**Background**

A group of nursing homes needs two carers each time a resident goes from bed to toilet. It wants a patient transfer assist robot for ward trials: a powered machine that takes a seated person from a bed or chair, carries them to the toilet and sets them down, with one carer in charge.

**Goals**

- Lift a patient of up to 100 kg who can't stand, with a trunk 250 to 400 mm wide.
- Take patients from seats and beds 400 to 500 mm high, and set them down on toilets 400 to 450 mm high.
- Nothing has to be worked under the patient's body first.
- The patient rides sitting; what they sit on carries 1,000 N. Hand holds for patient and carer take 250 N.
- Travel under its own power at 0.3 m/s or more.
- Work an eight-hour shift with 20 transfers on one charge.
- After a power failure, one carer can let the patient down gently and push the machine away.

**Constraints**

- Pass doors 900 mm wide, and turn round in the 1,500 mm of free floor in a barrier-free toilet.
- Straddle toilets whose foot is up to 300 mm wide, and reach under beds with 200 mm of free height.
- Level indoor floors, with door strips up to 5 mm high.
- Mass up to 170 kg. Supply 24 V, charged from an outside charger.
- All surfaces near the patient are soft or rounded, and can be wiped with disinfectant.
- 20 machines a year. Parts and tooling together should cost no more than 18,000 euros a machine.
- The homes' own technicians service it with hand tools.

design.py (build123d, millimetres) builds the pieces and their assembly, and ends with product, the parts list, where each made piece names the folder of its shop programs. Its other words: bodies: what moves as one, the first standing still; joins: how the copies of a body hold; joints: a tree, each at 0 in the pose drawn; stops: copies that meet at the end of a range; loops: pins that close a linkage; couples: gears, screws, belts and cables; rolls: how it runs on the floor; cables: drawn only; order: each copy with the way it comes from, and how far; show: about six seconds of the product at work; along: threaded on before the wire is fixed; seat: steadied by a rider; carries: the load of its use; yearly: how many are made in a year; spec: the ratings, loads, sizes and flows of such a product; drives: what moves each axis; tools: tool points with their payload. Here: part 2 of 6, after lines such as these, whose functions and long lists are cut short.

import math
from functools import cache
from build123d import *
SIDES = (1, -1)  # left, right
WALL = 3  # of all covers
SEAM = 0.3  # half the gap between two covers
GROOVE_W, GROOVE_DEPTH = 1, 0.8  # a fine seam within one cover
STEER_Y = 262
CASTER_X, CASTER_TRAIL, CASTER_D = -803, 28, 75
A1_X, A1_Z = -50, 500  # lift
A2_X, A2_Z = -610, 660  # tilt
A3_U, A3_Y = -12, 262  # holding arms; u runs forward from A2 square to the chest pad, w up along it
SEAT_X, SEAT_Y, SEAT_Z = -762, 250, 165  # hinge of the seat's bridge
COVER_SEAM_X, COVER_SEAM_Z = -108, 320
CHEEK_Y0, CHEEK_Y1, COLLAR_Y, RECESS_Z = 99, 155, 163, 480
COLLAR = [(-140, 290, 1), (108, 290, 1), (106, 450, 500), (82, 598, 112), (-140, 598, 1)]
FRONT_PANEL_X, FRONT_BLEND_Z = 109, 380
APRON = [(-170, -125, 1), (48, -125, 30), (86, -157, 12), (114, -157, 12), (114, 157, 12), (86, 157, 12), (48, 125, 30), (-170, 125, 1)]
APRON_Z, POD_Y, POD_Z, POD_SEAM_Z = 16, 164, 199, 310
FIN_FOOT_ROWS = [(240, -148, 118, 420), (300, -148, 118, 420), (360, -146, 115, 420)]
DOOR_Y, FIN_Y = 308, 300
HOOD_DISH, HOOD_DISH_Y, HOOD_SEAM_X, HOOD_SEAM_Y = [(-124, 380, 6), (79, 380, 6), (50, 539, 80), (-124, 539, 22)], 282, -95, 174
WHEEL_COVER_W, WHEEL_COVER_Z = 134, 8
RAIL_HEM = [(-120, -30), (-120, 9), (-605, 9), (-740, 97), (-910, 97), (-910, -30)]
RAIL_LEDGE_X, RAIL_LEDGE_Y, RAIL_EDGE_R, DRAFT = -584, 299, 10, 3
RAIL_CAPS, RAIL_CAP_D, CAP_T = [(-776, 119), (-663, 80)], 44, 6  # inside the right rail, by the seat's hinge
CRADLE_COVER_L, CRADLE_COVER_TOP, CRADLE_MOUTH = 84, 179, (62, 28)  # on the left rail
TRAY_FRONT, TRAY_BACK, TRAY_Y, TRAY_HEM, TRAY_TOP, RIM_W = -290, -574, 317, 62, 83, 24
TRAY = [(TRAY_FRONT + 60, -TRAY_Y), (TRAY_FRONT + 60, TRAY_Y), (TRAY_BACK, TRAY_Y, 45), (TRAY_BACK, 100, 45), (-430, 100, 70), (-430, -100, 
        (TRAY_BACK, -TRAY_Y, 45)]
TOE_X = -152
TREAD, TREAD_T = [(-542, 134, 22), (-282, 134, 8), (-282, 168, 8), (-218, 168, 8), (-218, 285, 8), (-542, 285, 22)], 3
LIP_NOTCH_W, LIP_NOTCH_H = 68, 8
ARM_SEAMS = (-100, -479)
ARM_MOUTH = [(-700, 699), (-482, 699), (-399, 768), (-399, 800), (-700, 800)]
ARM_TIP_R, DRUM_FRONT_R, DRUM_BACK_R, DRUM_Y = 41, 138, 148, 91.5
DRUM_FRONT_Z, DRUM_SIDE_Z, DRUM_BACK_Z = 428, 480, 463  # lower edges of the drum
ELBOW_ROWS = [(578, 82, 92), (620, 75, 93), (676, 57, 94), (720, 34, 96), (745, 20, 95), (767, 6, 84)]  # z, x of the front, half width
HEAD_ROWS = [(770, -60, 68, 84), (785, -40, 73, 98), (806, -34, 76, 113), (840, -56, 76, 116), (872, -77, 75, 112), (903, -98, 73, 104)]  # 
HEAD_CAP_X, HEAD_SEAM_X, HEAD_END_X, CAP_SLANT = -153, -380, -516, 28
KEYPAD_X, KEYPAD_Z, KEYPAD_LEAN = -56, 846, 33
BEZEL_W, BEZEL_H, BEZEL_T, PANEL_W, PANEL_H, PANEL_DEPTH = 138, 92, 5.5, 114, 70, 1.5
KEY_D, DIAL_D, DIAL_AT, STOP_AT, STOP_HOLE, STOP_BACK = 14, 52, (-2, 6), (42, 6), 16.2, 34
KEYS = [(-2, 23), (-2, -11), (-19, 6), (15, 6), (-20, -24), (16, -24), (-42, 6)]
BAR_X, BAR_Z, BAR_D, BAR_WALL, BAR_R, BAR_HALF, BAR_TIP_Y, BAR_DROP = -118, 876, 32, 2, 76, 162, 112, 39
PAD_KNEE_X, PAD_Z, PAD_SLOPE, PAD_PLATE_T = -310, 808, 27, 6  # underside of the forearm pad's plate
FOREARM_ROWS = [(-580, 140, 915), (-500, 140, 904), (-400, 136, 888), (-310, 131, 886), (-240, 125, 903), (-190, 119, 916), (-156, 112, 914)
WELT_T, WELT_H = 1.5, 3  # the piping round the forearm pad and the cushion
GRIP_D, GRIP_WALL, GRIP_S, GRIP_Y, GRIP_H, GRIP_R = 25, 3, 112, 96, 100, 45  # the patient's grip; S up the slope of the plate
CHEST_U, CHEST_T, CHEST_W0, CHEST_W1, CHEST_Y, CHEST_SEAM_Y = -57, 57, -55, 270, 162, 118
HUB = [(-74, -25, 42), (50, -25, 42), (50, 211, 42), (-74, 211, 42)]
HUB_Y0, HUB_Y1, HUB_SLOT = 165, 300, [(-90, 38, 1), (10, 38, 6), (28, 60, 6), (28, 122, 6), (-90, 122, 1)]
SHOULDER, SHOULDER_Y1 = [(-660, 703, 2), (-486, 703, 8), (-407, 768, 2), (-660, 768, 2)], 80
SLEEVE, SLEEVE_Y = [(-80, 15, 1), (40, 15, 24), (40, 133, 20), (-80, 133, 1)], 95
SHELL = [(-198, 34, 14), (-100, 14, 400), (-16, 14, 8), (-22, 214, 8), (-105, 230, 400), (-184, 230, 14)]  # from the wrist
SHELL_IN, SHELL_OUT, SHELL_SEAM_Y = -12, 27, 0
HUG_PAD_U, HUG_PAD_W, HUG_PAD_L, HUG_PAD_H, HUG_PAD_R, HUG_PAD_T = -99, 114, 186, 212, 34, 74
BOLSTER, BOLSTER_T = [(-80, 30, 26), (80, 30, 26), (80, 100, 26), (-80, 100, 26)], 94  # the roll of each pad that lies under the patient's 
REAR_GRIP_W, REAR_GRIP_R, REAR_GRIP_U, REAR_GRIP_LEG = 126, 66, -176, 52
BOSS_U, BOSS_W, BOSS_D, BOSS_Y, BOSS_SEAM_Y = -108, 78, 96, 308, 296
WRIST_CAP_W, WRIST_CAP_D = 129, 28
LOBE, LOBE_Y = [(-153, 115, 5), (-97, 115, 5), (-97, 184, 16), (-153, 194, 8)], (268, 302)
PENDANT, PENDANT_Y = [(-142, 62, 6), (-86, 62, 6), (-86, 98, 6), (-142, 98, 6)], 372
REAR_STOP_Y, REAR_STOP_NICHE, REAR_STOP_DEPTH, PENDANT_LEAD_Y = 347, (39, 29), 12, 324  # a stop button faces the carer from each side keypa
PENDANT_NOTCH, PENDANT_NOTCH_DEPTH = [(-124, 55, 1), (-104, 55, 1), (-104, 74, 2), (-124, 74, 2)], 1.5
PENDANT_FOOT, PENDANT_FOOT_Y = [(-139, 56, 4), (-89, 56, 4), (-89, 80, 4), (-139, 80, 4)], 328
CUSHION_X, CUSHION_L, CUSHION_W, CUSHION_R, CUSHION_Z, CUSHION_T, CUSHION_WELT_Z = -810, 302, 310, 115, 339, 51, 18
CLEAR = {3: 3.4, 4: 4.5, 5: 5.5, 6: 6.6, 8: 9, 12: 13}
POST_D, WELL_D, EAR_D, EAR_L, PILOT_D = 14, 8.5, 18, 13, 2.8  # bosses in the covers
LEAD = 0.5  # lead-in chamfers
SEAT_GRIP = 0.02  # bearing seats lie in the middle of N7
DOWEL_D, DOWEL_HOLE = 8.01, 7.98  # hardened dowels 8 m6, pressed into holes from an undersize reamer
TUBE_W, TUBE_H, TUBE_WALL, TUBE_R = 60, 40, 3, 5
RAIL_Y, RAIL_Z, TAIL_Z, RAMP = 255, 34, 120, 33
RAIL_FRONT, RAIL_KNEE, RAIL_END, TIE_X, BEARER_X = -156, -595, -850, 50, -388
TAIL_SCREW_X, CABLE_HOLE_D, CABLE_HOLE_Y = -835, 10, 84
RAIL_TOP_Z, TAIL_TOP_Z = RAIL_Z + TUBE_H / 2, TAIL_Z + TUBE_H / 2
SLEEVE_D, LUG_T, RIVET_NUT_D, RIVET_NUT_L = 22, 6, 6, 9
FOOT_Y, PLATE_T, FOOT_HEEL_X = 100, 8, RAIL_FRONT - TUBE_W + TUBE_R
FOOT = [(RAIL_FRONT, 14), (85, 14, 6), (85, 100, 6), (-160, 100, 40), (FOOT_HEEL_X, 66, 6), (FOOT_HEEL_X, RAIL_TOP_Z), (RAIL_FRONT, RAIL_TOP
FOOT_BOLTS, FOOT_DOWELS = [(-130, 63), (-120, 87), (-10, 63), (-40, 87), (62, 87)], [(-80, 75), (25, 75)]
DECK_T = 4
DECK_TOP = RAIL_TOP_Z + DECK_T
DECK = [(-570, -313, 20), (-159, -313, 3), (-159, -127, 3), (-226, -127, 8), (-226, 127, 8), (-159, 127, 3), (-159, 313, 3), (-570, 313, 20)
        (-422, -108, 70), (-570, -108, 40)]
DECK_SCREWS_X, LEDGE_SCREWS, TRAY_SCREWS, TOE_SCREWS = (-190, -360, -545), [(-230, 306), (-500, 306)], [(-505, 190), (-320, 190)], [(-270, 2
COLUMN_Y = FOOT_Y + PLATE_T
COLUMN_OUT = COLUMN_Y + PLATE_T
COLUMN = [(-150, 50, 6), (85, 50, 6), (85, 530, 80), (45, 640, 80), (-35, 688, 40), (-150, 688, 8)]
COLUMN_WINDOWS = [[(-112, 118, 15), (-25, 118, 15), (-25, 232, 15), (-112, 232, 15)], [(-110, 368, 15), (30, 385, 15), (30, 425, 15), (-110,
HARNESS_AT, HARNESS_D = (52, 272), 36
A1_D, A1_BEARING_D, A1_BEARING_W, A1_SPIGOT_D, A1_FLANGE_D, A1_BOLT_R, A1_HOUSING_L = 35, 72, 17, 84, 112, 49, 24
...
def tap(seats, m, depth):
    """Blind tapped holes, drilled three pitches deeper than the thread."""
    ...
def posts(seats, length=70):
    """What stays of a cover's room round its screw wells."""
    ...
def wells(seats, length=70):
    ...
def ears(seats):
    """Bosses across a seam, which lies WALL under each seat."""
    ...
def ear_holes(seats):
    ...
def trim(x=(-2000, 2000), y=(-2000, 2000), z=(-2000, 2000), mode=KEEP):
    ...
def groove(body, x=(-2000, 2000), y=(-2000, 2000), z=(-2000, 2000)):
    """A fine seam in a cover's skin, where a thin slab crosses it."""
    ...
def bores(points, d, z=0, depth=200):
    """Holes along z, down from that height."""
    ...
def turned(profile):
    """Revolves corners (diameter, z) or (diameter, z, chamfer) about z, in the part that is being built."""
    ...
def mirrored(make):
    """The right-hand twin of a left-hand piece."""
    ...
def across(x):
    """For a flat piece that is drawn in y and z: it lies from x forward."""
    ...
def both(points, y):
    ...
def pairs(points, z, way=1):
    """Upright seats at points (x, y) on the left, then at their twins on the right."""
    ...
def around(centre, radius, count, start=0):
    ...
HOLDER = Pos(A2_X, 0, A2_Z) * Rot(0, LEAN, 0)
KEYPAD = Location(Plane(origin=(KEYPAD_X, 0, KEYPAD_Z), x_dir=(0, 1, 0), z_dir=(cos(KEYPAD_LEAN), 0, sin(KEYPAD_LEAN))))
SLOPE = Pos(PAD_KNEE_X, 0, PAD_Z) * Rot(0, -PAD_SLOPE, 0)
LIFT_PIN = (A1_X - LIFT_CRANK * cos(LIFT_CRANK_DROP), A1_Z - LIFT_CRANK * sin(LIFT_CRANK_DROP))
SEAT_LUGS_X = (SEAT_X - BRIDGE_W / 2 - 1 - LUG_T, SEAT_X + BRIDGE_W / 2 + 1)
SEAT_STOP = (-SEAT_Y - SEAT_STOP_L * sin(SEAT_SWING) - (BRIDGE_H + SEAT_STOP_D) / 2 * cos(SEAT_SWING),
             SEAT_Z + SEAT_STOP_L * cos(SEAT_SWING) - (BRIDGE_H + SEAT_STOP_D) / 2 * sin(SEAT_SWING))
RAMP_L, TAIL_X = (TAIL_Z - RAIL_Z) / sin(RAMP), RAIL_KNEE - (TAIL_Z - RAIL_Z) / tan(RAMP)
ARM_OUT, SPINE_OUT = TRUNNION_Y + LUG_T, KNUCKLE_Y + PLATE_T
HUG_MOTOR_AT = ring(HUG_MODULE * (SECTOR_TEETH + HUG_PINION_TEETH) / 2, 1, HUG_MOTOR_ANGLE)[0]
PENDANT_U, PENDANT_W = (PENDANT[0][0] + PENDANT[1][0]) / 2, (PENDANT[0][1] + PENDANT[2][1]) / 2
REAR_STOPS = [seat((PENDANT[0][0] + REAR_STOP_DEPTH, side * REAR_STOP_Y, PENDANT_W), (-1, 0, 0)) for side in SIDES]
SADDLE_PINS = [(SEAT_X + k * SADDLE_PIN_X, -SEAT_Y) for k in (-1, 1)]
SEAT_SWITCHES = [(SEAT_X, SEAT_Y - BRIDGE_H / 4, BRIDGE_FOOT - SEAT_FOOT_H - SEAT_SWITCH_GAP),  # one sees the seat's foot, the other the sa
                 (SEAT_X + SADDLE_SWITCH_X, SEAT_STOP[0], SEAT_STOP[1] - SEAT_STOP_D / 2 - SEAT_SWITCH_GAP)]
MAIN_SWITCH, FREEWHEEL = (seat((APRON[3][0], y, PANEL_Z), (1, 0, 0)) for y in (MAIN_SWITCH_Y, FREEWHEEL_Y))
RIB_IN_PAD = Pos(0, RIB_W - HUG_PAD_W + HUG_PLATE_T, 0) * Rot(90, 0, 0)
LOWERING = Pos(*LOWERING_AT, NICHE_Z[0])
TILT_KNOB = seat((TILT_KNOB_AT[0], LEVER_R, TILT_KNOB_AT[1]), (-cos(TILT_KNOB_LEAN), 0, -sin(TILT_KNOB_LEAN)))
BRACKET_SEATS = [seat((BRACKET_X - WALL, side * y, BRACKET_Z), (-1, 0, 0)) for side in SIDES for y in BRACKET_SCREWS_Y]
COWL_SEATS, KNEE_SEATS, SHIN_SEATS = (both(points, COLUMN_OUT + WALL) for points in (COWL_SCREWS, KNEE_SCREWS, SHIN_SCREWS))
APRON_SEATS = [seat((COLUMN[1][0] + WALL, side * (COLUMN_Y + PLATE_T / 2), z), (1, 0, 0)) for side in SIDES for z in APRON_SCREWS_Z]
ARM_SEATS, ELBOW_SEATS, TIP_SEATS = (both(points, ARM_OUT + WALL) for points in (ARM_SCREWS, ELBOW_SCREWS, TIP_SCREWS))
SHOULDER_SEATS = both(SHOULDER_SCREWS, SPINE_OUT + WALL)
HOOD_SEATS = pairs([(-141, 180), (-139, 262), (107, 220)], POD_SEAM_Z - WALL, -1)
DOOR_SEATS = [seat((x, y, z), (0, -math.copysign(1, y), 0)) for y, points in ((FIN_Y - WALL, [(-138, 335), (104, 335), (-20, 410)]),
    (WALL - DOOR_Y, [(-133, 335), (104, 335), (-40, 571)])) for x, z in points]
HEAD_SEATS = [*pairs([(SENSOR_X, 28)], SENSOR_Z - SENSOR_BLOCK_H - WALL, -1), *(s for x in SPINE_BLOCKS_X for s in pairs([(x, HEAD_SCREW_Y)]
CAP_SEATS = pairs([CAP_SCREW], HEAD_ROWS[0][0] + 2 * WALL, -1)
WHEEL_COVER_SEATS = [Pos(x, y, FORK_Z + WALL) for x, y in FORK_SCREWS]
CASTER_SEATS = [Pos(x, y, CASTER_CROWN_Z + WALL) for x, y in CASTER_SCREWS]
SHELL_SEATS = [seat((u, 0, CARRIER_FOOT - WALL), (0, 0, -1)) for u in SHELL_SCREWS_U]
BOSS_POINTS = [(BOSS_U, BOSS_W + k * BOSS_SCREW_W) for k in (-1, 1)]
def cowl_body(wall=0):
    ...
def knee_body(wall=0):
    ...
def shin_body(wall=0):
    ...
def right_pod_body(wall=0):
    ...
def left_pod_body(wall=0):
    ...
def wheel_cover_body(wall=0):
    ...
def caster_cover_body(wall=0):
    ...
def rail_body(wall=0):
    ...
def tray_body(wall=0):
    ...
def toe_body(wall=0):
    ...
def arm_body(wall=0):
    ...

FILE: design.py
@cache
def elbow_body(wall=0):
    plan = lambda front, half: [(-120, -half, 1), (front - 30, -half, 10), (front - 5, 24 - half, 10), (front + 1, 0, 500), (front - 5, half - 24, 10),
                                (front - 30, half, 10), (-120, half, 1)]
    with BuildPart() as body:
        add(hull(ELBOW_ROWS, plan, PLAN, (4, 7), wall))
        trim(x=(-200, NOSE_STRIP_X[1] + 1 + wall), z=(STRIP_Z - wall, 800), mode=CUT)
        with Locations(SIDE * Pos(A1_X, A1_Z)):
            Cylinder(DRUM_FRONT_R - wall, 2 * (DRUM_Y - wall))
    return body.part


@cache
def head_body(wall=0):
    plan = lambda nose, half, wide: [(-540, -wide - 6, 1), (-310, -wide, 400), (nose, -half, 11), (nose, half, 11), (-310, wide, 400), (-540, wide + 6, 1)]
    with BuildPart() as body:
        add(hull(HEAD_ROWS, plan, PLAN, (5, 14), wall))
        split(bisect_by=Plane(KEYPAD).offset(-BEZEL_T - wall), keep=Keep.BOTTOM)
    return body.part


def over_pad_plate(lift):
    """All that lies above the underside of the forearm pad's plate, raised by lift, from the side."""
    knee = (PAD_KNEE_X - lift * tan(PAD_SLOPE / 2), PAD_Z + lift)
    return [(-700, knee[1]), (*knee, PAD_PLATE_T), (knee[0] + 300 * cos(PAD_SLOPE), knee[1] + 300 * sin(PAD_SLOPE)), (-700, 1100)]


@cache
def forearm_body():
    section = lambda half, top: [(-half - 4, 780, 1), (half + 4, 780, 1), (half - 4, top - 9, 30), (0, top + 2, 500), (4 - half, top - 9, 30)]
    with BuildPart() as body:
        add(hull(FOREARM_ROWS, section, FRONT, (28, 16)))
        add(hull(FOREARM_ROWS, section, FRONT, (28, 16), -WELT_T) - Solid.extrude(SIDE.offset(-200) * outline(over_pad_plate(PAD_PLATE_T + WELT_H)), (0, -400, 0)))
        prism(over_pad_plate(PAD_PLATE_T), SIDE, -200, 200, mode=KEEP)
    return body.part


@cache
def chest_body(wall=0):
    return pillow(rect(-CHEST_Y, CHEST_Y, CHEST_W0, CHEST_W1, 55), PLAN, 0, CHEST_T, (10, 28), wall, taper=2)


@cache
def hub_body(wall=0):
    return pillow(HUB, SIDE, -HUB_Y1, -HUB_Y0, (20, 10), wall)


@cache
def shell_body(wall=0):
    rows = [(-SHELL_OUT, 10), (-SHELL_OUT / 2, 2), (-SHELL_IN + 4, 0)]
    return hull(rows, lambda t: [(u + t * (u < -150), w + t * (1 if w < 100 else -1), r) for u, w, r in SHELL], SIDE, (12, 0), wall)


@cache
def shoulder_body(wall=0):
    with BuildPart() as body:
        add(HOLDER * pillow(SLEEVE, SIDE, -HUB_Y0 - 5, -SHOULDER_Y1 + 12, (0, 0), wall))
        trim(y=(0, SLEEVE_Y + wall), z=(0, SHOULDER[0][1] + 1 + wall), mode=CUT)
        add(pillow(SHOULDER, SIDE, -SHOULDER_Y1, -SPINE_OUT, (5, 0), wall))
    return body.part


@cache
def boss_body(wall=0):
    with BuildPart() as body:
        with Locations(SIDE * Pos(BOSS_U, BOSS_W, -BOSS_Y + wall)):
            Cylinder(BOSS_D / 2 - wall, 30, align=LOW)
        fillet(body.edges().filter_by(GeomType.CIRCLE).sort_by(Axis.Y)[-1], 7 - wall)
        add(pillow(PENDANT, SIDE, -PENDANT_Y, -A3_Y, (5, 0), wall))
        width, height = REAR_STOP_NICHE
        prism(rect(REAR_STOP_Y - width / 2, REAR_STOP_Y + width / 2, PENDANT_W - height / 2, PENDANT_W + height / 2, 12), FRONT, -200, PENDANT[0][0] + REAR_STOP_DEPTH + wall, -1.2 * wall, CUT)
        add(pillow(PENDANT_FOOT, SIDE, -PENDANT_FOOT_Y, -A3_Y - WALL, (4, 0), wall))
        trim(y=(A3_Y + LINK_R - bool(wall), 500))
        add(pillow(LOBE, SIDE, -LOBE_Y[1], -LOBE_Y[0], (8, 5), wall))
    return body.part


# Covers. The sculpted ones are sintered in PA12 and painted; the long, shallow ones are formed from ABS sheet.

def make_cowl():
    lip = A1_X + DRUM_FRONT_R + 5
    with BuildPart() as cowl:
        add(cowl_body())
        add(cowl_body(WALL).cut(*posts(COWL_SEATS)), mode=CUT)
        trim(x=(COVER_SEAM_X + SEAM, 200), z=(COVER_SEAM_Z + SEAM, 800))
        trim(x=(-200, lip), y=(-COLUMN_Y + 2, COLUMN_Y - 2), z=(0, RECESS_Z + 1), mode=CUT)
        trim(x=(-200, A1_X + ARM_HUB_D / 2 + 4), y=(-COLUMN_Y, COLUMN_Y), z=(0, A1_Z + ARM_HUB_D / 2 + 4), mode=CUT)
        prism([(FRONT_PANEL_X - 1, COVER_SEAM_Z + SEAM), (APRON[3][0], COVER_SEAM_Z + SEAM), (FRONT_PANEL_X - 1, FRONT_BLEND_Z)], SIDE, -CHEEK_Y0 - 3, CHEEK_Y0 + 3)  # it runs out flush with the apron
        prism(rect(-LIP_NOTCH_W / 2 - WALL, LIP_NOTCH_W / 2 + WALL, RECESS_Z - LIP_NOTCH_H - WALL, RECESS_Z), FRONT, lip, FRONT_PANEL_X)
        prism(rect(-LIP_NOTCH_W / 2, LIP_NOTCH_W / 2, RECESS_Z - LIP_NOTCH_H, RECESS_Z + 10, 3), FRONT, lip + WALL, FRONT_PANEL_X + 1, mode=CUT)
        for side in SIDES:
            prism([(-160, 250), *COLLAR[1:4], (-160, COLLAR[4][1])], SIDE, side * (CHEEK_Y1 + 0.5), side * 200, 18, CUT)
            (x, high), (_, low) = COWL_SCREWS[:2]
            prism(rect(x - GROOVE_W / 2, x + GROOVE_W / 2, low, high), SIDE, side * (CHEEK_Y1 - GROOVE_DEPTH), side * 200, mode=CUT)
        wells(COWL_SEATS)
    return cowl.part


def make_knee_cover():
    with BuildPart() as cover:
        add(knee_body())
        add(knee_body(WALL).cut(*posts(KNEE_SEATS)), mode=CUT)
        trim(x=(-300, COVER_SEAM_X - SEAM), z=(COVER_SEAM_Z + SEAM, 800))
        with Locations(SIDE * Pos(A1_X, A1_Z)):
            Cylinder(DRUM_BACK_R + 3, 2 * CHEEK_Y0 - 4, mode=CUT)
        for side in SIDES:  # room for the pods' brackets
            trim(x=(BRACKET_X - 2, 0), y=sorted((side * COLUMN_Y, side * POD_Y)), z=(BRACKET_Z - BRACKET_H / 2 - 2, BRACKET_Z + BRACKET_H / 2 + 2), mode=CUT)
        drill([LOWERING], KNOB_D + 0.4, WALL + 1)
        wells(KNEE_SEATS)
    return cover.part


def make_shin_cover():
    with BuildPart() as cover:
        add(shin_body())
        add(shin_body(WALL).cut(*posts(SHIN_SEATS)), mode=CUT)
        trim(x=(-300, COVER_SEAM_X - SEAM), z=(DECK_TOP + SEAM, COVER_SEAM_Z - SEAM))
        trim(x=(TOE_X, 0), z=(0, POD_Z), mode=CUT)
        wells(SHIN_SEATS)
    return cover.part


def make_apron():
    with BuildPart() as apron:
        prism(APRON, PLAN, APRON_Z, COVER_SEAM_Z - SEAM)
        add((PLAN * Solid.extrude(outline(APRON, WALL), (0, 0, 400))).cut(*posts(APRON_SEATS)), mode=CUT)
        trim(x=(TOE_X + 2, 200))
        trim(x=(-200, APRON[2][0]), z=(POD_Z - 3, 400), mode=CUT)
        wells(APRON_SEATS)
        drill([seat((APRON[3][0], 0, SOCKET_Z), (1, 0, 0))], 22.2, 10)  # charger socket
        drill([MAIN_SWITCH], MAIN_SWITCH_D + 0.4, 10)
        drill([FREEWHEEL], FREEWHEEL_D + 0.4, 10)
    return apron.part


@cache
def pod_shell(side):
    """A whole pod, before it is parted into skirt, hood and door."""
    body, half = (left_pod_body, slice(0, 3)) if side > 0 else (right_pod_body, slice(3, 6))
    ties = BRACKET_SEATS[:2] if side > 0 else BRACKET_SEATS[2:]
    lugs = [Solid.make_box(30, 16, 18, Plane((x - 6 if x > 0 else x - 24, side * y - 8, OUTRIGGER_Z + PLATE_T))) for x, y in POD_SCREWS]
    with BuildPart() as pod:
        add(body())
        add(body(WALL).cut(*ears(HOOD_SEATS[half] + DOOR_SEATS[half]), *lugs, *posts(ties)), mode=CUT)
        trim(y=sorted((side * POD_Y, side * 500)), z=(POD_Z, 700))
        ear_holes(HOOD_SEATS[half] + DOOR_SEATS[half])
        wells(ties)
        drill([seat((x, side * y, OUTRIGGER_Z + PLATE_T), (0, 0, -1)) for x, y in POD_SCREWS], 3.4, 14)
    return pod.part


def pod_piece(side, y, z):
    with BuildPart() as piece:
        add(pod_shell(side))
        trim(y=sorted(side * v for v in y), z=z)
    return piece.part


def make_left_skirt():
    return pod_piece(1, (0, 500), (0, POD_SEAM_Z))


def make_right_skirt():
    return pod_piece(-1, (0, 500), (0, POD_SEAM_Z))


def make_left_hood():
    with BuildPart() as hood:
        add(pod_piece(1, (0, FIN_Y), (POD_SEAM_Z, 700)))
        groove(left_pod_body, x=(HOOD_SEAM_X, 200), y=(HOOD_SEAM_Y, HOOD_SEAM_Y + GROOVE_W))
        groove(left_pod_body, x=(HOOD_SEAM_X, HOOD_SEAM_X + GROOVE_W), y=(HOOD_SEAM_Y, FIN_Y), z=(FIN_FOOT_ROWS[0][3] + 10, 700))
    return hood.part


def make_right_hood():
    return pod_piece(-1, (0, DOOR_Y), (POD_SEAM_Z, 700))


def make_pod_fin():
    return pod_piece(1, (FIN_Y, 500), (POD_SEAM_Z + 2 * SEAM, 700))


def make_pod_door():
    return pod_piece(-1, (DOOR_Y, 500), (POD_SEAM_Z + 2 * SEAM, 700))


def make_wheel_cover():
    """One of two like halves, which come off sideways with the wheel in place."""
    with BuildPart() as cover:
        add(wheel_cover_body())
        add(wheel_cover_body(WALL).cut(*posts(WHEEL_COVER_SEATS)), mode=CUT)
        trim(y=(SEAM, 100), z=(WHEEL_COVER_Z, 300))
        bores([(0, 0)], 66, 300, 300 - FORK_Z)
        wells(WHEEL_COVER_SEATS)
    return cover.part


def make_caster_cover():
    with BuildPart() as cover:
        add(caster_cover_body())
        add(caster_cover_body(WALL).cut(*posts(CASTER_SEATS)), mode=CUT)
        trim(z=(WHEEL_COVER_Z, 200))
        bores([(0, 0)], 48, 200, 200 - CASTER_CROWN_Z)
        wells(CASTER_SEATS)
    return cover.part


def rail_cutouts(side):
    """What the router takes out of a rail cover, seen from above: room for the deck, and for the cradles or the seat's saddle."""
    spans = [(x, x) for x in SEAT_LUGS_X] if side > 0 else [SEAT_LUGS_X]
    return [rect(RAIL_LEDGE_X, -100, 150, RAIL_LEDGE_Y, 10), *(rect(first - 1.5, last + LUG_T + 1.5, 212, 288, 4) for first, last in spans)]


def rail_cover(side):
    with BuildPart() as cover:
        add(rail_body())
        add(rail_body(WALL), mode=CUT)
        prism(RAIL_HEM, SIDE, -400, 0, mode=CUT)
        trim(x=(-1000, RAIL_FRONT))
        for cutout in rail_cutouts(side):
            prism(cutout, PLAN, 0, 200, mode=CUT)
        bores([*LEDGE_SCREWS, (TAIL_SCREW_X, RAIL_Y)], CLEAR[4], 200)
        if side > 0:
            bores([SEAT_SWITCHES[0][:2]], 12, 200)
    return cover.part


def make_left_rail_cover():
    return rail_cover(1)


def make_right_rail_cover():
    return mirrored(lambda: rail_cover(-1))


def make_cradle_cover():
    """It stands on the left rail cover; the seat's leg and rest pin drop in through its mouth."""
    half, (length, width) = CRADLE_COVER_L / 2, CRADLE_MOUTH
    skin = lambda wall: pillow(rect(SEAT_X - half, SEAT_X + half, SEAT_Y - half, SEAT_Y + half, 14), PLAN, TAIL_TOP_Z + WALL, CRADLE_COVER_TOP, (0, 7), wall)
    with BuildPart() as cover:
        add(skin(0))
        add(skin(WALL), mode=CUT)
        prism(rect(SEAT_X - length / 2, SEAT_X + length / 2, SEAT_Y - width / 2, SEAT_Y + width / 2, 6), PLAN, SEAT_Z, CRADLE_COVER_TOP + 1, mode=CUT)
        fillet([e for e in cover.edges().group_by(Axis.Z)[-1] if abs(e.center().X - SEAT_X) < length / 2 + 1 and abs(e.center().Y - SEAT_Y) < width / 2 + 1], 1.5)
    return cover.part


def make_foot_tray():
    with BuildPart() as tray:
        add(tray_body())
        add(tray_body(WALL), mode=CUT)
        trim(x=(-700, TRAY_FRONT - SEAM))
        with BuildSketch():
            Rectangle(2000, 2000)
            add(outline(TRAY, RIM_W / 2), mode=CUT)
        extrude(amount=TRAY_HEM, mode=CUT)
        drill(pairs(TRAY_SCREWS, DECK_TOP + WALL), CLEAR[4], WALL)
    return tray.part


def make_left_toe_guard():
    with BuildPart() as guard:
        add(toe_body())
        add(toe_body(WALL), mode=CUT)
        trim(x=(TRAY_FRONT + SEAM, 0), z=(DECK_TOP, 300))
        trim(y=(TRAY_Y - RIM_W + WALL + 1, 400), z=(0, TRAY_HEM), mode=CUT)
        prism([(TRAY_FRONT + SEAM, SEAM), (-268, SEAM), (-268, 80, 30), (-210, CHEEK_Y1 + 3), (TRAY_FRONT + SEAM, CHEEK_Y1 + 3)], PLAN, DECK_TOP, DECK_TOP + WALL)
        prism(rect(CHEEK_Y1 + 2, TRAY_Y, APRON_Z - 4, TRAY_HEM + 4, 3), FRONT, TOE_X - WALL, TOE_X)
        bores(TOE_SCREWS, CLEAR[4], 100)
    return guard.part


def make_right_toe_guard():
    return mirrored(make_left_toe_guard)


def make_tread():
    with BuildPart() as tread:
        prism(TREAD, PLAN, 0, TREAD_T)
        bores(TRAY_SCREWS + TOE_SCREWS, 10, TREAD_T)
    return tread.part


@cache
def arm_shell():
    """The left half of the arm's skin, behind the elbow."""
    seats = ARM_SEATS[:len(ARM_SCREWS)] + TIP_SEATS[:len(TIP_SCREWS)]
    with BuildPart() as shell:
        add(arm_body())
        add(arm_body(WALL).cut(*posts(seats)), mode=CUT)
        trim(x=(-700, ARM_SEAMS[0] - SEAM), y=(SEAM, 200), z=(DRUM_BACK_Z, 800))
        trim(x=(LIFT_PIN[0] - TRUNNION_FLANGE / 2, 0), z=(0, DRUM_SIDE_Z), mode=CUT)
        prism(ARM_MOUTH, SIDE, -200, 0, mode=CUT)
        trim(x=(-700, A2_X), y=(0, SPINE_OUT + 4), z=(A2_Z + 8, 800), mode=CUT)
        drill(flank([LIFT_PIN], 100), TRUNNION_FLANGE + 4, 20)
        bores([(STRIP_LEAD_X, STRIP_Y)], 9, STRIP_Z + 1, WALL + 2)
        wells(seats)
    return shell.part


def arm_cover():
    with BuildPart() as cover:
        add(arm_shell())
        trim(x=(ARM_SEAMS[1] + SEAM, 0))
    return cover.part


def make_left_arm_cover():
    with BuildPart() as cover:
        add(arm_cover())
        add(rod(TILT_KNOB, KNOB_SEAT_D + 4, -WALL, 0))  # a flat seat for the tilt's release knob
        drill([TILT_KNOB], KNOB_SEAT_D, 0, 10)
        drill([TILT_KNOB], KNOB_D + 0.4, WALL + 1)
    return cover.part


def make_right_arm_cover():
    return mirrored(arm_cover)


def make_left_tip_cover():
    with BuildPart() as cover:
        add(arm_shell())
        trim(x=(-700, ARM_SEAMS[1] - SEAM), z=(0, ARM_MOUTH[0][1]))
    return cover.part


def make_right_tip_cover():
    return mirrored(make_left_tip_cover)


def make_elbow_cover():
    with BuildPart() as cover:
        add(elbow_body())
        add(elbow_body(WALL).cut(*posts(ELBOW_SEATS)), mode=CUT)
        trim(x=(ARM_SEAMS[0] + SEAM, 200), z=(DRUM_FRONT_Z, 800))
        prism(rect(-200, A1_X + ARM_HUB_D / 2 + 3, A1_Z - ARM_HUB_D / 2 - 3, A1_Z + ARM_HUB_D / 2 + 3, ARM_HUB_D / 2), SIDE, -120, 120, mode=CUT)
        bores([(NOSE_LEAD_X, -STRIP_Y)], 6, STRIP_Z + 1, WALL + 2)
        wells(ELBOW_SEATS)
    return cover.part


def cap_zone(gap):
    """The face and the top of the head, parted from the rest through the handlebar."""
    reach = 140
    prism([(HEAD_CAP_X, BAR_Z), (BAR_X, BAR_Z), (BAR_X + reach * tan(KEYPAD_LEAN), BAR_Z - reach), (100, BAR_Z - reach), (100, 1000), (HEAD_CAP_X, 1000)], SIDE, -200, 200, gap,
          KEEP if gap > 0 else CUT)


@cache
def head_shell():
    with BuildPart() as shell:
        add(head_body())
        add(head_body(WALL).cut(*posts(HEAD_SEATS + CAP_SEATS)), mode=CUT)
        drill(flank([(BAR_X, BAR_Z)], 150), BAR_D + 3, 300)
    return shell.part


@cache
def head_tub():
    with BuildPart() as tub:
        add(head_shell())
        cap_zone(-SEAM)
        prism(over_pad_plate(-2 * SEAM), SIDE, -200, 200, mode=CUT)
        wells(HEAD_SEATS)
        drill(CAP_SEATS, 4, WALL + 1)
        drill(CAP_SEATS, WELL_D, 0, 10)
    return tub.part


def make_head_cover():
    with BuildPart() as cover:
        add(head_tub())
        trim(x=(HEAD_SEAM_X + SEAM, 0))
    return cover.part


def make_head_tail():
    with BuildPart() as tail:
        add(head_tub())
        trim(x=(HEAD_END_X, HEAD_SEAM_X - SEAM))
        trim(x=(-600, SPINE_BLOCKS_X[1] - POST_D), y=(-SPINE_OUT - 2, SPINE_OUT + 2), mode=CUT)
    return tail.part


def make_head_cap():
    with BuildPart() as cap:
        add(head_shell())
        cap_zone(SEAM)
        with Locations(Pos(BAR_X, 0, BAR_Z) * Rot(0, CAP_SLANT, 0)):
            Box(BAR_D + 3, 300, BAR_D, align=HIGH, mode=CUT)
        add([rod(s, 10, -110, -WALL) & head_body(WALL / 2) for s in CAP_SEATS])
        drill(CAP_SEATS, PILOT_D, WALL + EAR_L)
        bosses = [KEYPAD * Pos(a, b, KEY_BOARD_Z + BOARD_T) for a, b in KEY_BOARD_HOLES]
        add([rod(s, 7, 0, 7.5) for s in bosses])
        drill(bosses, 2.3, 0, 9)
        drill([KEYPAD * Pos(a, b) for a, b in KEYS], KEY_D + 1, BEZEL_T + WALL + 1)
        drill([KEYPAD * Pos(*STOP_AT)], STOP_HOLE, BEZEL_T + WALL + 1)
    return cap.part


def make_bezel():
    with BuildPart() as bezel:
        prism([(-BEZEL_W / 2 + 2, -BEZEL_H / 2, 20), (BEZEL_W / 2 - 2, -BEZEL_H / 2, 20), (BEZEL_W / 2, BEZEL_H / 2, 7), (-BEZEL_W / 2, BEZEL_H / 2, 7)], PLAN, -BEZEL_T, 0)
        fillet(bezel.edges().group_by(Axis.Z)[-1], 3)
        with BuildSketch():
            RectangleRounded(PANEL_W, PANEL_H, 6)
            with Locations(DIAL_AT):
                Circle(DIAL_D / 2, mode=CUT)
        extrude(amount=-PANEL_DEPTH, mode=CUT)
        bores(KEYS, KEY_D + 1)
        bores([STOP_AT], STOP_HOLE)
    return bezel.part


def make_keymat():
    back = -BEZEL_T - WALL - KEYMAT_T
    with BuildPart() as mat:
        prism(KEYMAT, PLAN, back, back + KEYMAT_T)
        with BuildSketch(PLAN.offset(back)):
            with Locations(*KEYS):
                Circle(KEY_D / 2)
        extrude(amount=1 - back, taper=1)
        fillet(mat.edges().group_by(Axis.Z)[-1], 1)
        with BuildSketch(PLAN.offset(back)):
            with Locations(*KEYMAT_FEET):
                Circle(1.75)
        extrude(amount=KEY_BOARD_Z + BOARD_T - back, taper=2)
        with BuildSketch(PLAN.offset(back)):  # each key hangs in a thin web
            with Locations(*KEYS):
                Circle(KEY_WEB_D[1] / 2)
                Circle(KEY_WEB_D[0] / 2, mode=CUT)
        extrude(amount=KEYMAT_T - KEY_WEB_T, mode=CUT)
    return mat.part


def make_left_shoulder_cover():
    seats = SHOULDER_SEATS[:len(SHOULDER_SCREWS)]
    with BuildPart() as cover:
        add(shoulder_body())
        add(shoulder_body(WALL).cut(*posts(seats)), mode=CUT)
        lid = outline(rect(*HUB_MOUTH, *HUB_MOUTH_W, 8), -2) - outline(SLEEVE, WALL / 2)  # it shuts the hub cover's mouth
        extrude(HOLDER * (SIDE.offset(WALL + 2 * SEAM - HUB_Y0) * lid), amount=2 * WALL, dir=(0, 1, 0))
        split(bisect_by=Plane(HOLDER * Location(FRONT.offset(BEAM_U0 + 1))))
        trim(y=(0, HUB_Y0 - 2 * SEAM))
        add(HOLDER * Solid.make_box(110, SLEEVE_Y + WALL + 1, 106, Plane((BEAM_U0 - 50, 0, BEAM_W0 - 27))), mode=CUT)
        add(HOLDER * Solid.make_box(80, SHOULDER_Y1 - WALL - 1, 40, Plane((BEAM_U0, 0, BEAM_W1 - 10))), mode=CUT)
        bores([SHOULDER_LEAD], 6, SHOULDER[0][1] + WALL + 1, WALL + 2)
        wells(seats)
    return cover.part


def make_right_shoulder_cover():
    return mirrored(make_left_shoulder_cover)


def make_left_hub_cover():
    seats = [seat((A3_U + u, A3_Y + v, BEAM_W0 - YOKE_T - WALL), (0, 0, -1)) for u, v in HUB_SCREWS]
    release = Pos(A3_U + HUG_MOTOR_AT[0], A3_Y + HUG_MOTOR_AT[1], HUB_MOUTH_W[1])
    with BuildPart() as cover:
        add(hub_body())
        add(hub_body(WALL).cut(*posts(seats), rod(release, RELEASE_D + 2 * WALL, 0, 40)), mode=CUT)
        prism(HUB_SLOT, SIDE, -HUB_Y1 - 1, -A3_Y + LINK_R, mode=CUT)
        trim(x=(-100, BEAM_U0), z=(HUB_SLOT[0][1], HUB_SLOT[-1][1]), mode=CUT)
        prism(rect(*HUB_MOUTH, *HUB_MOUTH_W, 8), SIDE, -HUB_Y0 - 10, 0, mode=CUT)
        drill([release], RELEASE_D, 1, 40)  # it guides a 4 mm key to the brake's release button, and lets no finger in
        wells(seats)
    return cover.part


def make_right_hub_cover():
    return mirrored(make_left_hub_cover)


def make_left_link_cover():
    seats = flank(BOSS_POINTS, A3_Y + LINK_R + WALL)
    with BuildPart() as cover:
        add(boss_body())
        add(boss_body(WALL).cut(*posts(seats, 10)), mode=CUT)
        drill([Pos(PENDANT_U, PENDANT_LEAD_Y, PENDANT[2][1])], 8, WALL + 1)
        drill(REAR_STOPS[:1], STOP_HOLE, WALL + 1)
        groove(boss_body, y=(BOSS_SEAM_Y, BOSS_SEAM_Y + GROOVE_W))
        prism(PENDANT_NOTCH, SIDE, -PENDANT_Y - 1, PENDANT_NOTCH_DEPTH - PENDANT_Y, mode=CUT)
        drill([seat((LOBE[0][0] / 2 + LOBE[1][0] / 2, LOBE_Y[0], 155), (0, -1, 0))], 12, WALL + 1)  # lets the powder out
        wells(seats)
    return cover.part


def make_right_link_cover():
    return mirrored(make_left_link_cover)


def make_left_shell():
    with BuildPart() as shell:
        add(shell_body())
        add(shell_body(WALL).cut(*posts(SHELL_SEATS)), mode=CUT)
        trim(y=(SHELL_IN, 100))
        groove(shell_body, y=(SHELL_SEAM_Y, SHELL_SEAM_Y + GROOVE_W))
        trim(x=(-32, 0), y=(-50, CARRIER_T / 2 + 1), z=(20, CARRIER_W1 + 2), mode=CUT)
        for k in (-1, 1):
            middle = REAR_GRIP_W + k * (REAR_GRIP_R - 2)
            prism(rect(-50, GRIP_D - CARRIER_T / 2 + 1, middle - GRIP_D / 2 - 4, middle + GRIP_D / 2 + 4, 8), FRONT, -210, REAR_GRIP_U + 5, mode=CUT)
        wells(SHELL_SEATS)
    return shell.part


def make_right_shell():
    return mirrored(make_left_shell)


def round_cap(d):
    with BuildPart() as cap:
        Cylinder(d / 2, CAP_T, align=LOW)
        fillet(cap.edges().sort_by(Axis.Z)[-1], CAP_T / 2)
    return cap.part


def make_wrist_cap():
    return round_cap(WRIST_CAP_D)


def make_rail_cap():
    return round_cap(RAIL_CAP_D)


# Pads: soft polyurethane foam under a sprayed, wipeable polyurethane skin, each bonded to its plate

def make_forearm_pad():
    with BuildPart() as pad:
        add(forearm_body())
        drill([SLOPE * Pos(GRIP_S, side * GRIP_Y) for side in SIDES], GRIP_D - 1, 0, GRIP_H)
    return pad.part


def make_chest_pad():
    with BuildPart() as pad:
        add(chest_body())
        for side in SIDES:
            groove(chest_body, x=sorted((side * CHEST_SEAM_Y, side * (CHEST_SEAM_Y + 2 * GROOVE_W))))
        prism(CHEST_PLATE, PLAN, -1, CHEST_U - BEAM_U0 + CHEST_PLATE_T, -1, CUT)
    return pad.part


def make_holding_pad():
    """Firm foam, 40% at 20 kPa. The pad is alike fore and aft, so that it serves both sides with its bolster on top."""
    with BuildPart() as pad:
        add(pillow(rect(-HUG_PAD_L / 2, HUG_PAD_L / 2, -HUG_PAD_H / 2, HUG_PAD_H / 2, HUG_PAD_R), PLAN, 0, HUG_PAD_T, (8, 30), taper=10))
        add(pillow(BOLSTER, PLAN, HUG_PAD_T / 4, BOLSTER_T, (4, 22), taper=3))
        add(RIB_IN_PAD * make_bolster_rib(), mode=CUT)
    return pad.part


def make_cushion():
    plan = rect(-CUSHION_L / 2, CUSHION_L / 2, -CUSHION_W / 2, CUSHION_W / 2, CUSHION_R)
    with BuildPart() as cushion:
        add(pillow(plan, PLAN, 0, CUSHION_T, (CUSHION_WELT_Z, 26), taper=1))
        prism(plan, PLAN, CUSHION_WELT_Z - WELT_H / 2, CUSHION_WELT_Z + WELT_H / 2, -WELT_T)
    return cushion.part

# Base frame: a weldment of S235 tube and plate

def frame_tube(length, start=0, end=0):
    """A tube along x, with its ends mitred by these angles, in the part that is being built."""
    with BuildSketch(FRONT.offset(-TUBE_H)) as section:
        RectangleRounded(TUBE_W, TUBE_H, TUBE_R)
        RectangleRounded(TUBE_W - 2 * TUBE_WALL, TUBE_H - 2 * TUBE_WALL, TUBE_R - TUBE_WALL, mode=CUT)
    extrude(FRONT.offset(-TUBE_H) * section.sketch_local, amount=length + 2 * TUBE_H)
    prism([(-TUBE_H * tan(start), -TUBE_H), (length - TUBE_H * tan(end), -TUBE_H), (length + TUBE_H * tan(end), TUBE_H), (TUBE_H * tan(start), TUBE_H)], SIDE, -TUBE_W, TUBE_W, mode=KEEP)


def make_rail():
    with BuildPart() as rail:
        frame_tube(RAIL_FRONT - RAIL_KNEE, RAMP / 2)
        bores([(x - RAIL_KNEE, 0) for x in DECK_SCREWS_X], RIVET_NUT_D, TUBE_H / 2, TUBE_WALL)
        drill(flank([(RAIL_FRONT - TUBE_W / 2 - RAIL_KNEE, 0)], TUBE_W / 2), CABLE_HOLE_D, TUBE_W)
    return rail.part


def make_ramp():
    with BuildPart() as ramp:
        frame_tube(RAMP_L, -RAMP / 2, -RAMP / 2)
    return ramp.part


def make_tail():
    with BuildPart() as tail:
        frame_tube(TAIL_X - RAIL_END, 0, RAMP / 2)
        bores([(CASTER_X - RAIL_END, 0)], SLEEVE_D + 0.2, TUBE_H)
        bores([(TAIL_SCREW_X - RAIL_END, 0)], RIVET_NUT_D, TUBE_H / 2, TUBE_WALL)
        bores([(x - RAIL_END, y + RAIL_Y) for x, y in SADDLE_PINS], SADDLE_PIN_D + 0.2, TUBE_H)
        bores([(x - RAIL_END, y - side * RAIL_Y) for (x, y, _), side in zip(SEAT_SWITCHES, SIDES)], 5, TUBE_H / 2, TUBE_WALL)
    return tail.part


def make_cross_tube():
    with BuildPart() as tube:
        frame_tube(2 * RAIL_Y - TUBE_W)
        bores([(RAIL_Y - TUBE_W / 2, 0)], 5, -TUBE_H / 2 + TUBE_WALL, TUBE_WALL)  # vent
        bores([(RAIL_Y - TUBE_W / 2 + CABLE_HOLE_Y, 0)], CABLE_HOLE_D, TUBE_H / 2, TUBE_WALL)
    return tube.part


def make_front_tie():
    with BuildPart() as tie:
        frame_tube(2 * FOOT_Y)
        bores([(FOOT_Y, 0)], 5, -TUBE_H / 2 + TUBE_WALL, TUBE_WALL)  # vent
    return tie.part


def make_caster_sleeve():
    with BuildPart() as sleeve:
        turned([(12, 0), (SLEEVE_D, 0, 1), (SLEEVE_D, TUBE_H, 1), (12, TUBE_H)])
    return sleeve.part


def make_foot_plate():
    with BuildPart() as plate:
        prism(FOOT, PLAN, 0, PLATE_T)
        bores(FOOT_BOLTS + FOOT_DOWELS, 8, PLATE_T)
    return plate.part


def trunnion_holes(at, thickness):
    bores([at], TRUNNION_D, thickness)
    bores(around(at, TRUNNION_SCREW_R, 2, 90), 4, thickness)


def make_lift_lug():
    """It is welded to the cross tube's top and down its front wall, and holds one of the lift cylinder's overhung trunnions."""
    front, top, toe = LIFT_FOOT[0] + LIFT_LUG_W / 2, LIFT_FOOT[1] + LIFT_LUG_R, RAIL_TOP_Z - TUBE_H + TUBE_R
    with BuildPart() as lug:
        prism([(FOOT_HEEL_X, RAIL_TOP_Z), (RAIL_FRONT, RAIL_TOP_Z), (RAIL_FRONT, toe), (front, toe, 6), (front, top, LIFT_LUG_R), (front - LIFT_LUG_W, top, LIFT_LUG_R)], PLAN, 0, PLATE_T)
        trunnion_holes(LIFT_FOOT, PLATE_T)
    return lug.part


def make_hinge_lug():
    with BuildPart() as lug:
        prism([(-SEAT_Y - 36, TAIL_TOP_Z), (-SEAT_Y + 36, TAIL_TOP_Z), (-SEAT_Y + 36, SEAT_Z + 2, 8), (-SEAT_Y + 12, SEAT_Z + 17, 10), (-SEAT_Y - 12, SEAT_Z + 17, 10),
               (-SEAT_Y - 36, SEAT_Z, 8)], PLAN, 0, LUG_T)
        prism(rect(-SEAT_Y - SADDLE_W / 2, -SEAT_Y + SADDLE_W / 2, 0, TAIL_TOP_Z + PLATE_T), PLAN, 0, LUG_T, mode=CUT)
        bores([(-SEAT_Y, SEAT_Z)], SEAT_PIN_D, LUG_T)
        bores(around((-SEAT_Y, SEAT_Z), CRANK_SCREW_R, 2), 4, LUG_T)
        bores([SEAT_STOP], DOWEL_HOLE, LUG_T)
        bores([STRUT_FOOT], 6, LUG_T)
    return lug.part


def make_saddle_plate():
    with BuildPart() as plate:
        prism(rect(SEAT_LUGS_X[0], SEAT_LUGS_X[1] + LUG_T, -SEAT_Y - SADDLE_W / 2, -SEAT_Y + SADDLE_W / 2), PLAN, 0, PLATE_T)
        bores(SADDLE_PINS, SADDLE_PIN_D + 0.1, PLATE_T)
    return plate.part


def make_saddle_pin():
    with BuildPart() as pin:
        turned([(0, -SADDLE_PIN_L), (SADDLE_PIN_D, -SADDLE_PIN_L, 1.5), (SADDLE_PIN_D, 0, 1.5), (0, 0)])
    return pin.part


def make_cradle():
    with BuildPart() as cradle:
        prism(rect(SEAT_Y - 24, SEAT_Y + 30, TAIL_TOP_Z, SEAT_Z + 10)[:2] + [(SEAT_Y + 20, SEAT_Z + 10, 5), (SEAT_Y - 18, SEAT_Z + 10, 5)], PLAN, 0, LUG_T)
        prism([(SEAT_Y - 5.5, SEAT_Z - SEAT_PIN_D / 2, 4), (SEAT_Y + 5.5, SEAT_Z - SEAT_PIN_D / 2, 4), (SEAT_Y + 8, SEAT_Z + 20), (SEAT_Y - 8, SEAT_Z + 20)], PLAN, 0, LUG_T, mode=CUT)
        fillet([e for e in cradle.edges().filter_by(Axis.Z) if abs(e.center().X - SEAT_Y) < 8 and e.center().Y > SEAT_Z + 9], 3)  # the slot's mouth
        fillet([e for e in cradle.edges() if abs(e.center().Z - LUG_T / 2) > 1 and e.center().Y > TAIL_TOP_Z + 1], 1)
    return cradle.part


def make_deck():
    with BuildPart() as deck:
        prism(DECK, PLAN, 0, DECK_T)
        drill(pairs(LEDGE_SCREWS + TRAY_SCREWS + TOE_SCREWS, DECK_T), 4, DECK_T)
        with Locations(*pairs([(x, RAIL_Y) for x in DECK_SCREWS_X], DECK_T)):
            CounterSinkHole(CLEAR[4] / 2, 4.5, counter_sink_angle=90)
    return deck.part


# Column

def make_column_plate():
    with BuildPart() as plate:
        prism(COLUMN, PLAN, 0, PLATE_T)
        for window in COLUMN_WINDOWS:
            prism(window, PLAN, 0, PLATE_T, mode=CUT)
        bores([(A1_X, A1_Z)], A1_SPIGOT_D, PLATE_T)
        bores([HARNESS_AT], HARNESS_D, PLATE_T)
        bores(ELBOW_SCREWS[1:], 12, PLATE_T)  # a driver reaches the elbow cover's lower screw
        bores(FOOT_BOLTS, CLEAR[8], PLATE_T)
        bores(FOOT_DOWELS, 8.05, PLATE_T)
        bores(OUTRIGGER_BOLTS, 8, PLATE_T)
        bores(around((A1_X, A1_Z), A1_BOLT_R, 4, 45) + SHELF_SCREWS + [(x, BRACKET_Z + z) for x, z in BRACKET_BOLTS], 6, PLATE_T)
        bores([*RACK_SCREWS, COLUMN_CABLE_BAR], CLEAR[4], PLATE_T)
        bores(COWL_SCREWS + KNEE_SCREWS + SHIN_SCREWS, 4, PLATE_T)
        tap([seat((COLUMN[1][0], z, PLATE_T / 2), (1, 0, 0)) for z in APRON_SCREWS_Z], 4, 9)
    return plate.part


def make_lift_housing():
    with BuildPart() as housing:
        turned([(A1_BEARING_D - SEAT_GRIP, 0, LEAD), (A1_SPIGOT_D - 0.04, 0, LEAD), (A1_SPIGOT_D - 0.04, PLATE_T), (A1_FLANGE_D, PLATE_T, LEAD), (A1_FLANGE_D, 2 * PLATE_T, LEAD),
                (A1_SPIGOT_D, 2 * PLATE_T),
                (A1_SPIGOT_D, A1_HOUSING_L, 1), (14, A1_HOUSING_L), (14, A1_BEARING_W + 2), (62, A1_BEARING_W + 2), (62, A1_BEARING_W), (A1_BEARING_D - SEAT_GRIP, A1_BEARING_W)])
        bores(ring(A1_BOLT_R, 4, 45), CLEAR[6], A1_HOUSING_L)
        bores(ring(16, 2), 3, A1_HOUSING_L, 6)
        bores(ring(A1_PUSH_R, 4, 45), 5, A1_HOUSING_L, 6)
    return housing.part


def make_lift_shaft():
    half = COLUMN_Y + A1_BEARING_W
    with BuildPart() as shaft:
        turned([(0, -half), (A1_D + 0.01, -half, 1), (A1_D + 0.01, half, 1), (6.1, half), (6.1, half - 3), (0, half - 3)])  # k5
    return shaft.part


def make_column_cable_bar():
    """The harness is tied to it under the lift axis."""
    with BuildPart() as bar:
        Cylinder(CABLE_BAR_D / 2, 2 * COLUMN_Y)
        tap([seat((0, 0, k * COLUMN_Y), (0, 0, k)) for k in (-1, 1)], 4, 10)
    return bar.part


def make_rack():
    with BuildPart() as rack:
        prism([(RACK_BACK, -COLUMN_Y), (RACK_X + RACK_T, -COLUMN_Y, 2 * RACK_T), (RACK_X + RACK_T, COLUMN_Y, 2 * RACK_T), (RACK_BACK, COLUMN_Y), (RACK_BACK, COLUMN_Y - RACK_T),
               (RACK_X, COLUMN_Y - RACK_T, RACK_T), (RACK_X, RACK_T - COLUMN_Y, RACK_T), (RACK_BACK, RACK_T - COLUMN_Y)], PLAN, RACK_Z0, RACK_Z1)
        prism(RACK_SLOT, FRONT, RACK_X, RACK_X + RACK_T, mode=CUT)
        drill(both(RACK_SCREWS, COLUMN_Y), 4, RACK_T)
        drill(both(OUTRIGGER_BOLTS[2:], COLUMN_Y), 10, RACK_T)
        face = across(RACK_X + RACK_T)
        drill([face * Pos(y + k * DRIVER_EAR, z) for y, z in DRIVERS for k in (-1, 1)], 4, RACK_T)
        drill([face * Pos(y + k * RACK_EAR, z) for y, z in (CONTACTOR_AT, FUSE_AT, BUS_AT) for k in (-1, 1)], 4, RACK_T)
        drill([face * Pos(a, BOARD_Z + b) for a, b in BOARD_HOLES], 4.2, RACK_T)
    return rack.part


def make_controller_board():
    with BuildPart() as board:
        prism(rect(-BOARD_W / 2, BOARD_W / 2, -BOARD_H / 2, BOARD_H / 2, 3), PLAN, 0, BOARD_T)
        bores(BOARD_HOLES, 3.2, BOARD_T)
    return board.part


def make_keypad_board():
    with BuildPart() as board:
        prism(KEY_BOARD, PLAN, 0, BOARD_T)
        bores(KEY_BOARD_HOLES, 3.2, BOARD_T)
    return board.part


# Pods and wheel modules

def angle_section(z, thickness, radius, top, reach):
    """A sheet that lies at height z and is bent up along the column plate."""
    return [(COLUMN_OUT, z, radius + thickness), (reach, z), (reach, z + thickness), (COLUMN_OUT + thickness, z + thickness, radius), (COLUMN_OUT + thickness, top), (COLUMN_OUT, top)]


def make_left_outrigger():
    top = OUTRIGGER_Z + PLATE_T
    with BuildPart() as outrigger:
        prism(angle_section(OUTRIGGER_Z, PLATE_T, OUTRIGGER_R, OUTRIGGER_TOP, 400), FRONT, -200, 200)
        prism(OUTRIGGER, PLAN, 0, 400, mode=KEEP)
        drill(flank(OUTRIGGER_BOLTS, COLUMN_OUT + PLATE_T), CLEAR[8], PLATE_T)
        drill(flank([HARNESS_AT], COLUMN_OUT + PLATE_T), HARNESS_D, PLATE_T)
        bores([(0, STEER_Y)], KING_HOUSING_D, top)
        bores([(STEER_MOTOR_X, STEER_Y)], STEER_MOTOR_PILOT, top)
        lead_in([Pos(0, STEER_Y, top)], KING_HOUSING_D)
        lead_in([Pos(STEER_MOTOR_X, STEER_Y, top)], STEER_MOTOR_PILOT)
        bores(around((0, STEER_Y), KING_BOLT_R, 4, 45), 5, top)
        bores(around((STEER_MOTOR_X, STEER_Y), STEER_MOTOR_BOLT_R, 4, 45), 4, top)
        bores([(x, STEER_Y + y) for x, y in GUARD_SCREWS], 4, top)
        bores(POD_SCREWS, CLEAR[4], top)
    return outrigger.part


def make_right_outrigger():
    return mirrored(make_left_outrigger)


def make_left_shelf():
    with BuildPart() as shelf:
        prism(angle_section(SHELF_Z, SHELF_T, SHELF_T, SHELF_TOP, SHELF_Y), FRONT, SHELF_X0, SHELF_X1)
        back, front = (BATTERY_X + k * (BATTERY_L / 2 + 0.5) for k in (-1, 1))
        prism([(back - SHELF_T, SHELF_Z, 2 * SHELF_T), (front + SHELF_T, SHELF_Z, 2 * SHELF_T), (front + SHELF_T, SHELF_Z + LIP_H), (front, SHELF_Z + LIP_H),
               (front, SHELF_Z + SHELF_T, SHELF_T),
               (back, SHELF_Z + SHELF_T, SHELF_T), (back, SHELF_Z + LIP_H), (back - SHELF_T, SHELF_Z + LIP_H)], SIDE, -LIP_Y[0], -LIP_Y[1])
        drill(flank(SHELF_SCREWS, COLUMN_OUT + SHELF_T), CLEAR[6], SHELF_T)
        bores([(BATTERY_X, BATTERY_Y + k * STAY_Y) for k in (-1, 1)], 6, SHELF_Z + SHELF_T)
    return shelf.part


def make_right_shelf():
    return mirrored(make_left_shelf)


def make_pod_bracket():
    """With the two screws at the pod's foot it makes a triangle: a pull of 100 N on the pod's top asks 130 N of it. It serves both sides, turned over."""
    inside = COLUMN_OUT + BRACKET_T
    with BuildPart() as bracket:
        prism([(BRACKET_X, COLUMN_OUT, 2 * BRACKET_T), (BRACKET_FOOT_X, COLUMN_OUT), (BRACKET_FOOT_X, inside), (BRACKET_X + BRACKET_T, inside, BRACKET_T), (BRACKET_X + BRACKET_T, BRACKET_Y),
               (BRACKET_X, BRACKET_Y)], PLAN, -BRACKET_H / 2, BRACKET_H / 2)
        drill(flank(BRACKET_BOLTS, inside), CLEAR[6], BRACKET_T)
        drill([seat((BRACKET_X, y, 0), (-1, 0, 0)) for y in BRACKET_SCREWS_Y], 4, BRACKET_T)
    return bracket.part


def make_battery_bar():
    with BuildPart() as bar:
        prism(rect(-14, 14, -STAY_Y - 10, STAY_Y + 10, 6), PLAN, 0, SHELF_T)
        bores([(0, -STAY_Y), (0, STAY_Y)], CLEAR[6], SHELF_T)
    return bar.part


def make_steering_housing():
    d, bore, length, width = KING_HOUSING_D - 0.04, KING_BEARING_D - SEAT_GRIP, KING_HOUSING_L, KING_BEARING_W
    with BuildPart() as housing:
        turned([(bore, 0, LEAD), (d, 0, LEAD), (d, PLATE_T), (KING_FLANGE_D, PLATE_T, LEAD), (KING_FLANGE_D, 2 * PLATE_T, LEAD), (KING_HOUSING_D, 2 * PLATE_T),
                (KING_HOUSING_D, length, LEAD),
                (bore, length, LEAD), (bore, length - width), (41, length - width), (41, width), (bore, width)])
        bores(ring(KING_BOLT_R, 4, 45), CLEAR[5], length)
    return housing.part


def make_kingpin():
    gear, shoulder = STEER_GEAR_Z - FORK_Z, OUTRIGGER_Z - FORK_Z
    end = shoulder + KING_HOUSING_L
    with BuildPart() as pin:
        turned([(KING_BORE, 0, 1), (62, 0, LEAD), (62, gear, LEAD), (STEER_GEAR_BORE - 0.04, gear), (STEER_GEAR_BORE - 0.04, gear + STEER_GEAR_W, LEAD), (31, gear + STEER_GEAR_W),
                (31, shoulder), (KING_D, shoulder),
                (KING_D, end - 3), (KING_D - 2.4, end - 3), (KING_D - 2.4, end), (KING_D, end), (KING_D, end + 10, 1), (KING_BORE, end + 10, 1)])  # M25 x 1.5 for a KM5 nut
        bores(ring(STEER_BOLT_R, 4), CLEAR[6], gear)
    return pin.part


def make_kingpin_spacer():
    """It takes the nut's pull between the inner rings, and is faced to suit its housing, in which its collar keeps it centred."""
    length = KING_HOUSING_L - 2 * KING_BEARING_W
    with BuildPart() as spacer:
        turned([(KING_D + 0.2, 0, LEAD), (31, 0, 0.3), (31, 4), (40.4, 4, LEAD), (40.4, length - 4, LEAD), (31, length - 4), (31, length, 0.3), (KING_D + 0.2, length, LEAD)])
    return spacer.part


def make_gear_guard():
    """It keeps fingers from the steering gears, which lie in the gap between pod and wheel cover."""
    rooms = [((x, 0), STEER_MODULE * (count + 2) + 4) for x, count in ((0, STEER_TEETH), (STEER_MOTOR_X, STEER_PINION_TEETH))]
    with BuildPart() as guard:
        for centre, d in rooms:
            add(rod(Pos(*centre), d + 2 * WALL, STEER_GEAR_Z - OUTRIGGER_Z, 0))
        prism(rect(GUARD_SCREWS[0][0] - 6, GUARD_SCREWS[1][0] + 6, -7, 7, 6), PLAN, -WALL, 0)
        for centre, d in rooms:
            bores([centre], d)
        bores(GUARD_SCREWS, CLEAR[4])
    return guard.part
